**Hand-over after the visit to the forage harvester customer**

They need a spare double-row spherical roller bearing for a heavy shaft in the crop flow. Chaff and stones load the shaft in shocks. It bends, and its two housings are never quite in line. Volume is 20,000 bearings a year.

**It must fit what is there**
- Bore 55 mm, outside 120 mm, width 43 mm, with ISO 492 normal tolerances.
- Solid shaft, fit k5 to n6, shoulder 66 mm. Housing H7, shoulder bore 109 mm. Fillets on both up to 2 mm.
- Spacers press flat on the ring faces, so nothing may stand past the faces when the bearing is in line.
- The housing brings the seals and a grease nipple, which opens into its bore at mid-width. Fitters won't turn the bearing to find the nipple.

**Duty**
- The shaft turns at 1,000 rpm and the housing stands still. The shaft can run 15 °C hotter than the housing.
- Radial shocks reach 110 kN. The customer wants a safety of two on these, so a static rating of at least 220 kN (ISO 76).
- Their life sums assume a dynamic rating of at least 230 kN (ISO 281).
- In steady work there is axial load in either direction, up to a fifth of the radial load.
- Shaft and housing can be 2 degrees out of line, either way. The bearing must turn freely there and still carry its load.

**Service**
Before fitting, mechanics tilt the inner part out by hand to clean and inspect it. Nothing may drop out, and it must go back without tools.

**Cost**
They buy on price against other spares. We need a works cost of 30 euros or less.

The designer's answer:

### What the harvester asks of the rollers

Two load cases set the sizes.

- **Shock, 110 kN radial.** The heaviest-loaded roller takes about 5 × 110 / (28 × cos 12.5°) = 20 kN, with 28 rollers in two rows.
- **Steady running out of line.** The rollers must stay on their raceways while the shaft leans, with axial load from either side.

The outer raceway is therefore one sphere, centred on the axis at mid-width. Inner ring, cages and rollers swing in it as one unit. Two opposed rows take axial load both ways.

### Fitting two rows into 43 mm

The sphere has a radius of 54.7 mm. This leaves 5.3 mm of outer ring at mid-width, before any grease groove is cut. The rollers are barrels of 17.7 mm diameter and 16.4 mm length, 15.6 mm of it bearing. The inner ring keeps 7.3 mm of wall at its thinnest raceway section, before the bore's corner is rounded.

| Choice | Taken | Weighed against | Why the other loses |
|---|---|---|---|
| Contact angle | 12.5° | 10° | The inner roller ends would cross the mid-plane, so the rows collide |
| | | 15° | The roller crowns would run off the sphere even in line |
| Rollers per row | 14 of 17.7 mm | 13 of 18 mm | Two rollers fewer to pay for, but the dynamic rating is 222 kN, 8 short of the brief |
| | | 14 of 18 mm | Dynamic rating rises to 235 kN, but the cage bars shrink from 2.4 to 2.0 mm at their narrowest, under 1.5 times the sheet thickness |
| Roller guidance | Loose ring between the rows | Rib on the inner ring | Two more hardened faces to grind, and no free run-out for the raceway wheel |
| Cage | Two pressed steel cages | One machined brass cage | 28 pockets to machine from solid in dear metal, which works against the 30 euro aim |

At 12.5° the axial limit for keeping both rows loaded is 1.5 × tan 12.5° = 0.33 of the radial load. The brief asks for 0.2.

Longer rollers would lift the rating, but each extra millimetre takes 0.5° from the tilt at which the crown stays on the sphere. I keep 16.4 mm.

### Contact that spares the corners

The roller's profile radius is 53 mm against 54.7 mm for both raceways, 3 percent less. At the ends of the crown this opens a gap of 0.018 mm, so the load starts in the middle and spreads outward.

ISO 76 sets its rating at 4,000 MPa, so 110 kN gives 4,000 × √(110/268) = 2,560 MPa. That calls for through-hardened bearing steel in rings and rollers.

### Clearance that survives a tight, warm shaft

An n6 shaft in the smallest bore has 0.054 mm of interference. About 55/72.2 of it reaches the raceway, or 0.041 mm. A shaft 15 °C hotter adds about 0.013 mm. The normal clearance class starts at 0.040 mm and could vanish. I set 0.08 mm, in class C3, which leaves about 0.026 mm.

### Keeping rollers straight, and in

The guide ring is a wedge between the rows. It lies 0.25 mm off the middle of each roller end and about 0.12 mm off its sides. A roller that skews by about 1° meets it. The window ends stand 0.3 mm off.

Each cage is a cup of 1.5 mm sheet whose wall runs parallel to the rollers, just outside their axes. The bars are hollowed to the barrel, with 0.2 mm of play on diameter. Their outer edges close 0.07 mm over the roller's belly on each side. A roller snaps in from outside and stays in when the unit is swung out; the inner raceway blocks the other way.

The cage rides on its rollers, and its flange bore has 0.4 mm of play on the inner ring. That bore is punched and then hardened, so it needs room for scatter. The cage turns at 0.40 of shaft speed. At 400 rpm its 98 mm hoop runs at 2 m/s, which suits a pressed cage.

### Grease from any position

A groove 7 mm wide and 1.5 mm deep runs round the outer ring, and the housing bore closes it into a channel. Three 4 mm holes lead between the rows. Fitters need not line anything up. The wall under the groove is 3.8 mm, but the roller crowns start 4.1 mm from the mid-plane, so in line they run beside the groove and holes.

### Pieces and how they are made

| Piece | Count | Material | Process | What it asks of the shape |
|---|---|---|---|---|
| Outer ring | 1 | 100Cr6 | Forge, turn, drill, harden, grind | Holes drilled while soft; rounded groove and corners against quench cracks |
| Inner ring | 1 | 100Cr6 | Forge, turn, harden, grind | No ribs, so the wheel runs out freely |
| Roller | 28 | 100Cr6 | Cold head, harden, tumble, grind | Rounded corners; both ends alike |
| Cage | 2 | DC01 sheet | Blank, draw, pierce, mill seats, tumble, carbonitride, blacken | One thickness; a wall that opens toward the rim |
| Guide ring | 1 | Sintered steel | Press, sinter, tumble, blacken | No undercut along the axis; at least 1.5 mm thick |

At 560,000 rollers and 40,000 cages a year, heading and press dies pay. There are no bought parts and no fasteners.

### Getting the last rollers in

1. Put the lower cage on the inner ring and snap in ten rollers. Leave four windows empty, two on each of two opposite sides.
2. Lay in the guide ring, add the upper cage and snap in ten more.
3. Pass the outer ring over edgewise, across the empty windows. The fitted rollers reach 48.5 mm from its axis and the mouth has a radius of 50.8 mm. With six windows empty in the two rows instead of eight, they would reach 50.7 mm, and one hanging out of its seat would catch. Swing the ring into line.
4. Swing the ring open the other way, so that the empty windows stand clear. Snap in the last eight rollers and swing it back.

A rounded chamfer 1.2 mm deep at each mouth leads the rollers back in. Making it deeper would cut into the raceway.

### Check against the brief

The model that follows still has the short reach at 2°. The customer's answer on tilt, asked for under the weak spots, must be in it before it is released.

| Target | Verdict |
|---|---|
| 55 × 120 × 43 mm, ISO 492 | Met |
| Shoulders 66 and 109 mm, 2 mm fillets | Met: flat faces run from 59.4 to 66.5 mm and from 104 to 115 mm; the corners clear the fillets |
| Nothing past the faces in line | Met: the cages sit 1.2 mm inside |
| Static rating 220 kN | Met: 44 × (1 − 0.193) × 28 × 15.6 × 17.7 × cos 12.5° = 268 kN |
| Dynamic rating 230 kN | Met, with little to spare: 1.15 × 88.7 × (2 × 15.6 × cos 12.5°)^(7/9) × 14^(3/4) × 17.7^(29/27) = 230.5 kN |
| Axial load a fifth of radial | Met in line: both rows stay loaded up to 0.33; for 2° of tilt see below |
| Turns freely at 2° | Met: all that leans lies inside the 54.7 mm sphere; where the cage passes the outer ring's face it stays within 45 mm of the axis, and the housing shoulder starts at 54.5 mm |
| Carries its load at 2° | **Missed in part**, see below |
| Clearance on a tight, warm shaft | Met: about 0.026 mm left at the 0.08 mm set, and 0.011 mm at the lower end of class C3, 0.065 mm |
| 1,000 rpm | Heat and cage wear to be tested |
| Grease without lining up | Met |
| Swings out, drops nothing, goes back by hand | To be tested |
| 30 euros | Not costed; served by the pressed cages, the loose guide ring and the rib-free inner ring |

**Weak spots, and what must change**

- **Tilt under load.** The sphere ends 21.8° from the mid-plane and the crown 20.7°, so the whole crown stays on to 1.1°, or 0.9° with axial float. At 2° I estimate that the contact stays off the edge up to about 30 kN. Above that the edge is loaded and life suffers. To ask the customer: can shaft and housing be kept within 0.9° of each other, the shaft's bending included, or may the dynamic rating fall to about 205 kN? That is the cost of rollers 1.1 / 0.5 = 2.2 mm shorter, whose crowns would stay on the sphere at 2°.
- **The cage bars are slim.** Fourteen rollers in a row leave them 2.4 mm at their narrowest, 1.6 times the sheet thickness, where thirteen would leave 3.6 mm. Their strength under shocks has still to be worked out, and then proved on first pieces.
- **The cage lip is small.** Tumbling takes it to about 0.05 mm a side, and at worst tolerances the window may be only 0.01 mm narrower than the roller. First pieces need a push-out test and a crack check.
- **Going back in** depends on oiled rollers; dry ones may jam at the mouth. Cleaning leaves them dry, so the service instructions must call for oil before the unit is swung back.
- **Seal room.** At 2° the inner ring stands 1.1 mm past the outer ring's face, and the cage 0.3 mm. The seals must allow for it.

design.py (build123d, millimetres) builds the pieces and their assembly, and ends with product, the parts list, where each made piece names the folder of its shop programs. Its other words: bodies: what moves as one, the first standing still; joints: a tree, each at 0 in the pose drawn; couples: gears, screws, belts and cables; order: each copy with the way it comes from, and how far; show: about six seconds of the product at work; stands: false if it is held, hung or bolted down; mounted: what a wall, door or bench holds; planet: wheels on a carrier; part_of: the larger machine; yearly: how many are made in a year; spec: the ratings, loads, sizes and flows of such a product; turn: leaves its place by turning.

FILE: design.py
"""Double-row spherical roller bearing 22311 with two pressed steel cages and a floating guide ring."""
from math import cos, radians, sin, sqrt, tan

from build123d import *


BORE = 55  # ISO 15 and ISO 492 normal, for a shaft k5 to n6
OUTSIDE = 120  # ISO 15 and ISO 492 normal, for a housing H7
WIDTH = 43
HALF = WIDTH / 2

# Rolling geometry, about the centre of the bearing
SPHERE_R = 54.7  # outer raceway, and the profile of both inner raceways
CONTACT_ANGLE = 12.5
CLEARANCE = 0.08  # radial, ISO 5753 group C3, so that some is left on a tight, warm shaft
ROLLERS = 14  # in each row
FIRST_ROLLER = -90 + 90 / ROLLERS  # round the axis, in the upper row; a quarter pitch on, so that both rows leave the outer ring the same way in
ROLLER_D = 17.7
ROLLER_L = 16.4
ROLLER_CROWN_R = 53  # 3 percent under the raceways
ROLLER_END_D = 14.7  # the flat of each end
ROLLER_CORNER, ROLLER_CORNER_R = 0.4, 1.5  # along the axis; the rounding runs out into the ground barrel

# Outer ring
OUTER_CORNER, OUTER_CORNER_R = 2.5, 4  # the rounding runs out into the ground faces; clears a 2 mm fillet
MOUTH_D, MOUTH_DEPTH, MOUTH_R = 104, 1.2, 1.5  # rounded chamfer at each side of the sphere; it leads swung-out rollers back in, and is kept shallow for a wide raceway
GROOVE_W, GROOVE_DEPTH = 7, 1.5
OIL_HOLE_D, FIRST_OIL_HOLE = 4, -113
OIL_HOLES = 3

# Inner ring
BORE_CORNER, BORE_CORNER_R = 2.2, 3.5  # clears a 2 mm fillet
INNER_FACE_D, INNER_CHAMFER_DEPTH = 66.5, 1.2
LAND_D = 76.7  # between the raceways

# Cage
SHEET = 1.5
FLANGE_Z = 20.3  # its outer face, from the mid-plane
FLANGE_PLAY = 0.4  # on diameter: the cage rides on its rollers, and its bore steadies it on the ground end of the inner ring
BEND_R = 1.5  # inside
CAGE_D = 98.2  # outside of the hoop; the bars lie just outside the pitch circle
HOOP_Z = 2  # where the hoop turns into a cone that runs along the rollers
RIM_Z = 0.1  # the two rims may touch, as they turn together
WINDOW_W, WINDOW_R = 17.3, 1.2  # between the bars before their seats are cut, and the corners
WINDOW_PLAY = 0.3  # at each end of a roller
# Both bars are hollowed to the barrel. Their outer edges close 0.07 over its belly (0.05 once tumbled), and less toward its ends:
# it snaps in, and hangs 0.7 out of its seat when the ring is swung open.
SEAT_PLAY, SEAT_CROWN_R = 0.2, 62  # play on diameter

# Guide ring
GUIDE_BORE = 86
HOOP_PLAY = 0.4  # on diameter: it floats in the two hoops
END_PLAY = 0.25  # to the middle of a roller's end; 0.1 at its rim, so a skewing roller meets the guide ring before its window
GUIDE_FLAT = 0.3  # at both edges of each sloping side, set back from the rollers

SIN, COS = sin(radians(CONTACT_ANGLE)), cos(radians(CONTACT_ANGLE))
PITCH = 360 / ROLLERS
WINDOWS = [(k + 0.5) * PITCH for k in range(ROLLERS)]  # round a cage, from a bar
GAP = CLEARANCE / 4 * COS  # between a roller and each raceway
ROLLER_AT = SPHERE_R - GAP - ROLLER_D / 2  # from the centre, along the line of contact
RACE_AT = ROLLER_AT - ROLLER_D / 2 - GAP + SPHERE_R  # centre of an inner raceway's profile, on the same line
FLANGE_BORE = 2 * (RACE_AT * COS - SPHERE_R) + FLANGE_PLAY
WINDOW_L = ROLLER_L + 2 * WINDOW_PLAY
GUIDE_D = CAGE_D - 2 * SHEET - HOOP_PLAY
MOUTH_Z = HALF - MOUTH_DEPTH
RACE_Z = HALF - INNER_CHAMFER_DEPTH
LAND_Z = RACE_AT * SIN - sqrt(SPHERE_R**2 - (RACE_AT * COS - LAND_D / 2) ** 2)


def sphere_r(z, stock=0):
    """Radius of the outer raceway at z from the mid-plane."""
    return sqrt((SPHERE_R - stock) ** 2 - z**2)


def race_r(z, stock=0):
    """Radius of an inner raceway at z from the mid-plane."""
    return RACE_AT * COS - sqrt((SPHERE_R - stock) ** 2 - (abs(z) - RACE_AT * SIN) ** 2)


def barrel_r(z, play=0, crown=ROLLER_CROWN_R):
    """Radius of a roller, or of its seat in the cage, at z from its middle."""
    return (ROLLER_D + play) / 2 - crown + sqrt(crown**2 - z**2)


def pocket(angle):
    """A roller's place in the upper row: its axis along z, the line of contact along x."""
    return Rot(0, 0, angle) * Rot(0, -CONTACT_ANGLE, 0) * Pos(ROLLER_AT, 0, 0)


def make_outer_ring():
    r = OUTSIDE / 2
    with BuildPart() as ring:
        with BuildSketch(Plane.XZ):
            with BuildLine():
                sphere = RadiusArc((SPHERE_R, 0), (sphere_r(MOUTH_Z), MOUTH_Z), -SPHERE_R)
                mouth = RadiusArc(sphere @ 1, (MOUTH_D / 2, HALF), MOUTH_R)
                face = Line(mouth @ 1, (r - OUTER_CORNER, HALF))
                corner = RadiusArc(face @ 1, (r, HALF - OUTER_CORNER), OUTER_CORNER_R)
                Line(corner @ 1, (r, 0))
                mirror(about=Plane.XZ)
            make_face()
            with BuildLine():  # grease groove
                groove = ThreePointArc((r, GROOVE_W / 2), (r - GROOVE_DEPTH, 0), (r, -GROOVE_W / 2))
                Line(groove @ 1, groove @ 0)
            make_face(mode=Mode.SUBTRACT)
        revolve(axis=Axis.Z)
        with PolarLocations(r, OIL_HOLES, FIRST_OIL_HOLE), Locations(Rot(0, 90, 0)):
            Hole(OIL_HOLE_D / 2, depth=r - SPHERE_R + 1)
    return ring.part


def make_inner_ring():
    r = BORE / 2
    with BuildPart() as ring:
        with BuildSketch(Plane.XZ):
            with BuildLine():
                bore = Line((r, 0), (r, HALF - BORE_CORNER))
                corner = RadiusArc(bore @ 1, (r + BORE_CORNER, HALF), BORE_CORNER_R)
                face = Polyline(corner @ 1, (INNER_FACE_D / 2, HALF), (race_r(RACE_Z), RACE_Z))
                race = RadiusArc(face @ 1, (LAND_D / 2, LAND_Z), -SPHERE_R)
                Line(race @ 1, (LAND_D / 2, 0))
                mirror(about=Plane.XZ)
            make_face()
        revolve(axis=Axis.Z)
    return ring.part


def make_roller():
    end, track = ROLLER_L / 2, ROLLER_L / 2 - ROLLER_CORNER
    with BuildPart() as roller:
        with BuildSketch(Plane.XZ):
            with BuildLine():
                crown = RadiusArc((ROLLER_D / 2, 0), (barrel_r(track), track), -ROLLER_CROWN_R)
                corner = RadiusArc(crown @ 1, (ROLLER_END_D / 2, end), -ROLLER_CORNER_R)
                Polyline(corner @ 1, (0, end), (0, 0))
                mirror(about=Plane.XZ)
            make_face()
        revolve(axis=Axis.Z)
    return roller.part


def make_cup(inset):
    """All that lies inside the cage's outer skin (inset 0) or its inner skin (inset SHEET)."""
    r, top = CAGE_D / 2 - inset, FLANGE_Z - inset
    knee = HOOP_Z - inset * tan(radians(CONTACT_ANGLE / 2))
    with BuildPart() as cup:
        with BuildSketch(Plane.XZ) as section:
            Polygon((0, RIM_Z), (r, RIM_Z), (r, knee), (r - (top - knee) * SIN / COS, top), (0, top), align=None)
            fillet(section.vertices().group_by(Axis.Y)[-1].sort_by(Axis.X)[-1], BEND_R + SHEET - inset)
        revolve(axis=Axis.Z)
    return cup.part


def make_cage():
    outside, inside = make_cup(0), make_cup(SHEET)
    end = WINDOW_L / 2 - WINDOW_R
    seat = barrel_r(end, SEAT_PLAY, SEAT_CROWN_R)
    with BuildPart() as window:  # about its roller
        with BuildSketch(Plane.YZ):  # punched along the line of contact
            RectangleRounded(WINDOW_W, WINDOW_L, WINDOW_R)
        extrude(amount=ROLLER_D / 2, both=True)
        with BuildSketch(Plane.XZ):  # the seats
            with BuildLine():
                ThreePointArc((seat, -end), (barrel_r(0, SEAT_PLAY), 0), (seat, end))
                Polyline((seat, end), (0, end), (0, -end), (seat, -end))
            make_face()
        revolve(axis=Axis.Z)
    with BuildPart() as cage:
        add(outside)
        add(inside, mode=Mode.SUBTRACT)
        Hole(FLANGE_BORE / 2)
        with Locations([pocket(angle) for angle in WINDOWS]):
            add(window.part, mode=Mode.SUBTRACT)
    return cage.part


def make_guide_ring():
    """A wedge whose sides lie END_PLAY off the inner ends of both rows."""
    slope, apex = SIN / COS, (ROLLER_L / 2 + END_PLAY) / SIN
    bore, rim = GUIDE_BORE / 2, GUIDE_D / 2
    foot = (bore - apex) * slope
    side = [(r, (r - apex) * slope) for r in (bore + 2 * GUIDE_FLAT, rim - GUIDE_FLAT)]
    with BuildPart() as ring:
        with BuildSketch(Plane.XZ):
            with BuildLine():
                Polyline((bore, 0), (bore, foot), (bore + GUIDE_FLAT, foot), *side, (rim, side[1][1]), (rim, 0))
                mirror(about=Plane.XZ)
            make_face()
        revolve(axis=Axis.Z)
    return ring.part


CENTRE = Pos(0, 0, HALF)
UPPER = CENTRE * Rot(0, 0, FIRST_ROLLER - WINDOWS[0])
LOWER = UPPER * Rot(0, 0, PITCH / 2) * Rot(180, 0, 0)  # half a pitch on
PLACES = [row * pocket(angle) for row in (UPPER, LOWER) for angle in WINDOWS]

if __name__ == "__main__":
    cage, roller = make_cage(), make_roller()
    assembly = Compound(children=[
        CENTRE * make_outer_ring(),  # Outer ring-1
        CENTRE * make_inner_ring(),  # Inner ring-1
        CENTRE * make_guide_ring(),  # Guide ring-1
        UPPER * cage,  # Cage-1
        LOWER * cage,  # Cage-2
        *[place * roller for place in PLACES],  # Roller
    ])

MIDDLE, UP = [0, 0, HALF], [0, 0, 1]
NAMES = [f"Roller-{k + 1}" for k in range(2 * ROLLERS)]
CAGE_OF = ["upper cage"] * ROLLERS + ["lower cage"] * ROLLERS
GAMMA = ROLLER_D / 2 / ROLLER_AT  # roller diameter x cos(contact angle) / pitch diameter
CAGE_RATIO = (1 - GAMMA) / 2  # turns of a cage for one of the inner ring: 0.40
ROLLER_RATIO = (1 - GAMMA**2) / (2 * GAMMA) * COS  # turns of a roller in its window: 2.43
STATIC_RATING = 265000
SNAP_IN = [{"put": [name], "from": place.x_axis.direction, "travel": 20} for name, place in zip(NAMES, PLACES)]
LAST = [k for k, place in enumerate(PLACES) if abs(place.position.X) < ROLLER_D]  # these eight would bar the outer ring's mouth

product = {
    "name": "Spherical roller bearing 22311",
    "yearly": 20000,
    "part_of": "forage harvester",
    "stands": False,
    "mounted": ["Outer ring-1"],
    "pieces": {
        "Outer ring": {"folder": "outer_ring", "material": "bearing steel 100Cr6", "finish": "ground steel"},
        "Inner ring": {"folder": "inner_ring", "material": "bearing steel 100Cr6", "finish": "ground steel"},
        "Roller": {"folder": "roller", "material": "bearing steel 100Cr6", "finish": "polished steel"},
        "Cage": {"folder": "cage", "material": "steel DC01", "finish": "blackened steel"},
        "Guide ring": {"folder": "guide_ring", "material": "sintered steel", "finish": "blackened steel"},
    },
    "bodies": {
        "outer ring": ["Outer ring-1"],
        "inner ring": ["Inner ring-1"],
        "guide ring": ["Guide ring-1"],
        "upper cage": ["Cage-1"],
        "lower cage": ["Cage-2"],
        **{name.lower(): [name] for name in NAMES},
    },
    "joints": [
        # The ball is the rollers in the outer sphere. It turns without end; mounted, it aligns by 0.9 degrees under full load
        # and 2 under light load, and only off its shaft does it swing right round
        {"name": "shaft", "type": "ball", "on": "outer ring", "moves": "inner ring", "at": MIDDLE, "axis": UP, "range": {"tilt": [-180, 180], "lean": [-180, 180], "turn": [-360, 360]}},
        *[{"name": body, "type": "hinge", "on": "inner ring", "moves": body, "at": MIDDLE, "axis": UP} for body in ("upper cage", "lower cage")],
        # The guide ring floats in both hoops, and drifts round with them
        {"name": "guide ring", "type": "hinge", "on": "upper cage", "moves": "guide ring", "at": MIDDLE, "axis": UP},
        # A roller has no pin: both raceways, its window and the guide ring keep it on this axis
        *[{"name": name.lower(), "type": "hinge", "on": cage, "moves": name.lower(), "at": place.position, "axis": place.z_axis.direction}
          for name, cage, place in zip(NAMES, CAGE_OF, PLACES)],
    ],
    "couples": [
        # The load presses the rollers on one side; these roll and push the cage, which carries the others round
        *[{"follows": cage, "drive": "shaft.turn", "ratio": CAGE_RATIO - 1, "friction": True, "planet": True, "between": [name, "Inner ring-1"]}
          for cage, name in (("upper cage", NAMES[0]), ("lower cage", NAMES[ROLLERS]))],
        *[{"follows": name.lower(), "drive": "shaft.turn", "ratio": ROLLER_RATIO * (-1 if cage == "upper cage" else 1), "friction": True, "planet": True, "between": [name, "Inner ring-1"]}
          for name, cage in zip(NAMES, CAGE_OF)],
    ],
    "order": [
        {"put": ["Inner ring-1"]},
        {"put": ["Cage-2"], "from": [0, 0, -1], "travel": 30},
        *[SNAP_IN[k] for k in range(ROLLERS, 2 * ROLLERS) if k not in LAST],
        {"put": ["Guide ring-1"], "from": UP, "travel": 30},
        {"put": ["Cage-1"], "from": UP, "travel": 30},
        *[SNAP_IN[k] for k in range(ROLLERS) if k not in LAST],
        # The outer ring goes on edgewise, over the empty windows, and is swung into line.
        {"put": ["Outer ring-1"], "turn": {"at": MIDDLE, "axis": [0, 1, 0], "angle": 90}, "from": [1, 0, 0], "travel": 80},
        # It is swung open the other way, about X, while the last rollers are snapped in.
        *[SNAP_IN[k] for k in LAST],
    ],
    "show": [
        {"move": {"shaft.turn": 360}, "seconds": 3, "steady": True},
        {"move": {"shaft.tilt": 45}, "seconds": 1.5},  # swung out by hand, off its shaft
        {"move": {"shaft.tilt": 0}, "seconds": 1.5},
    ],
    "spec": {
        "size": [OUTSIDE, OUTSIDE, WIDTH],
        "grams": 2300,
        "loads": [{"on": "Inner ring-1", "newtons": STATIC_RATING, "way": [0, -1, 0], "at": MIDDLE}],
    },
}
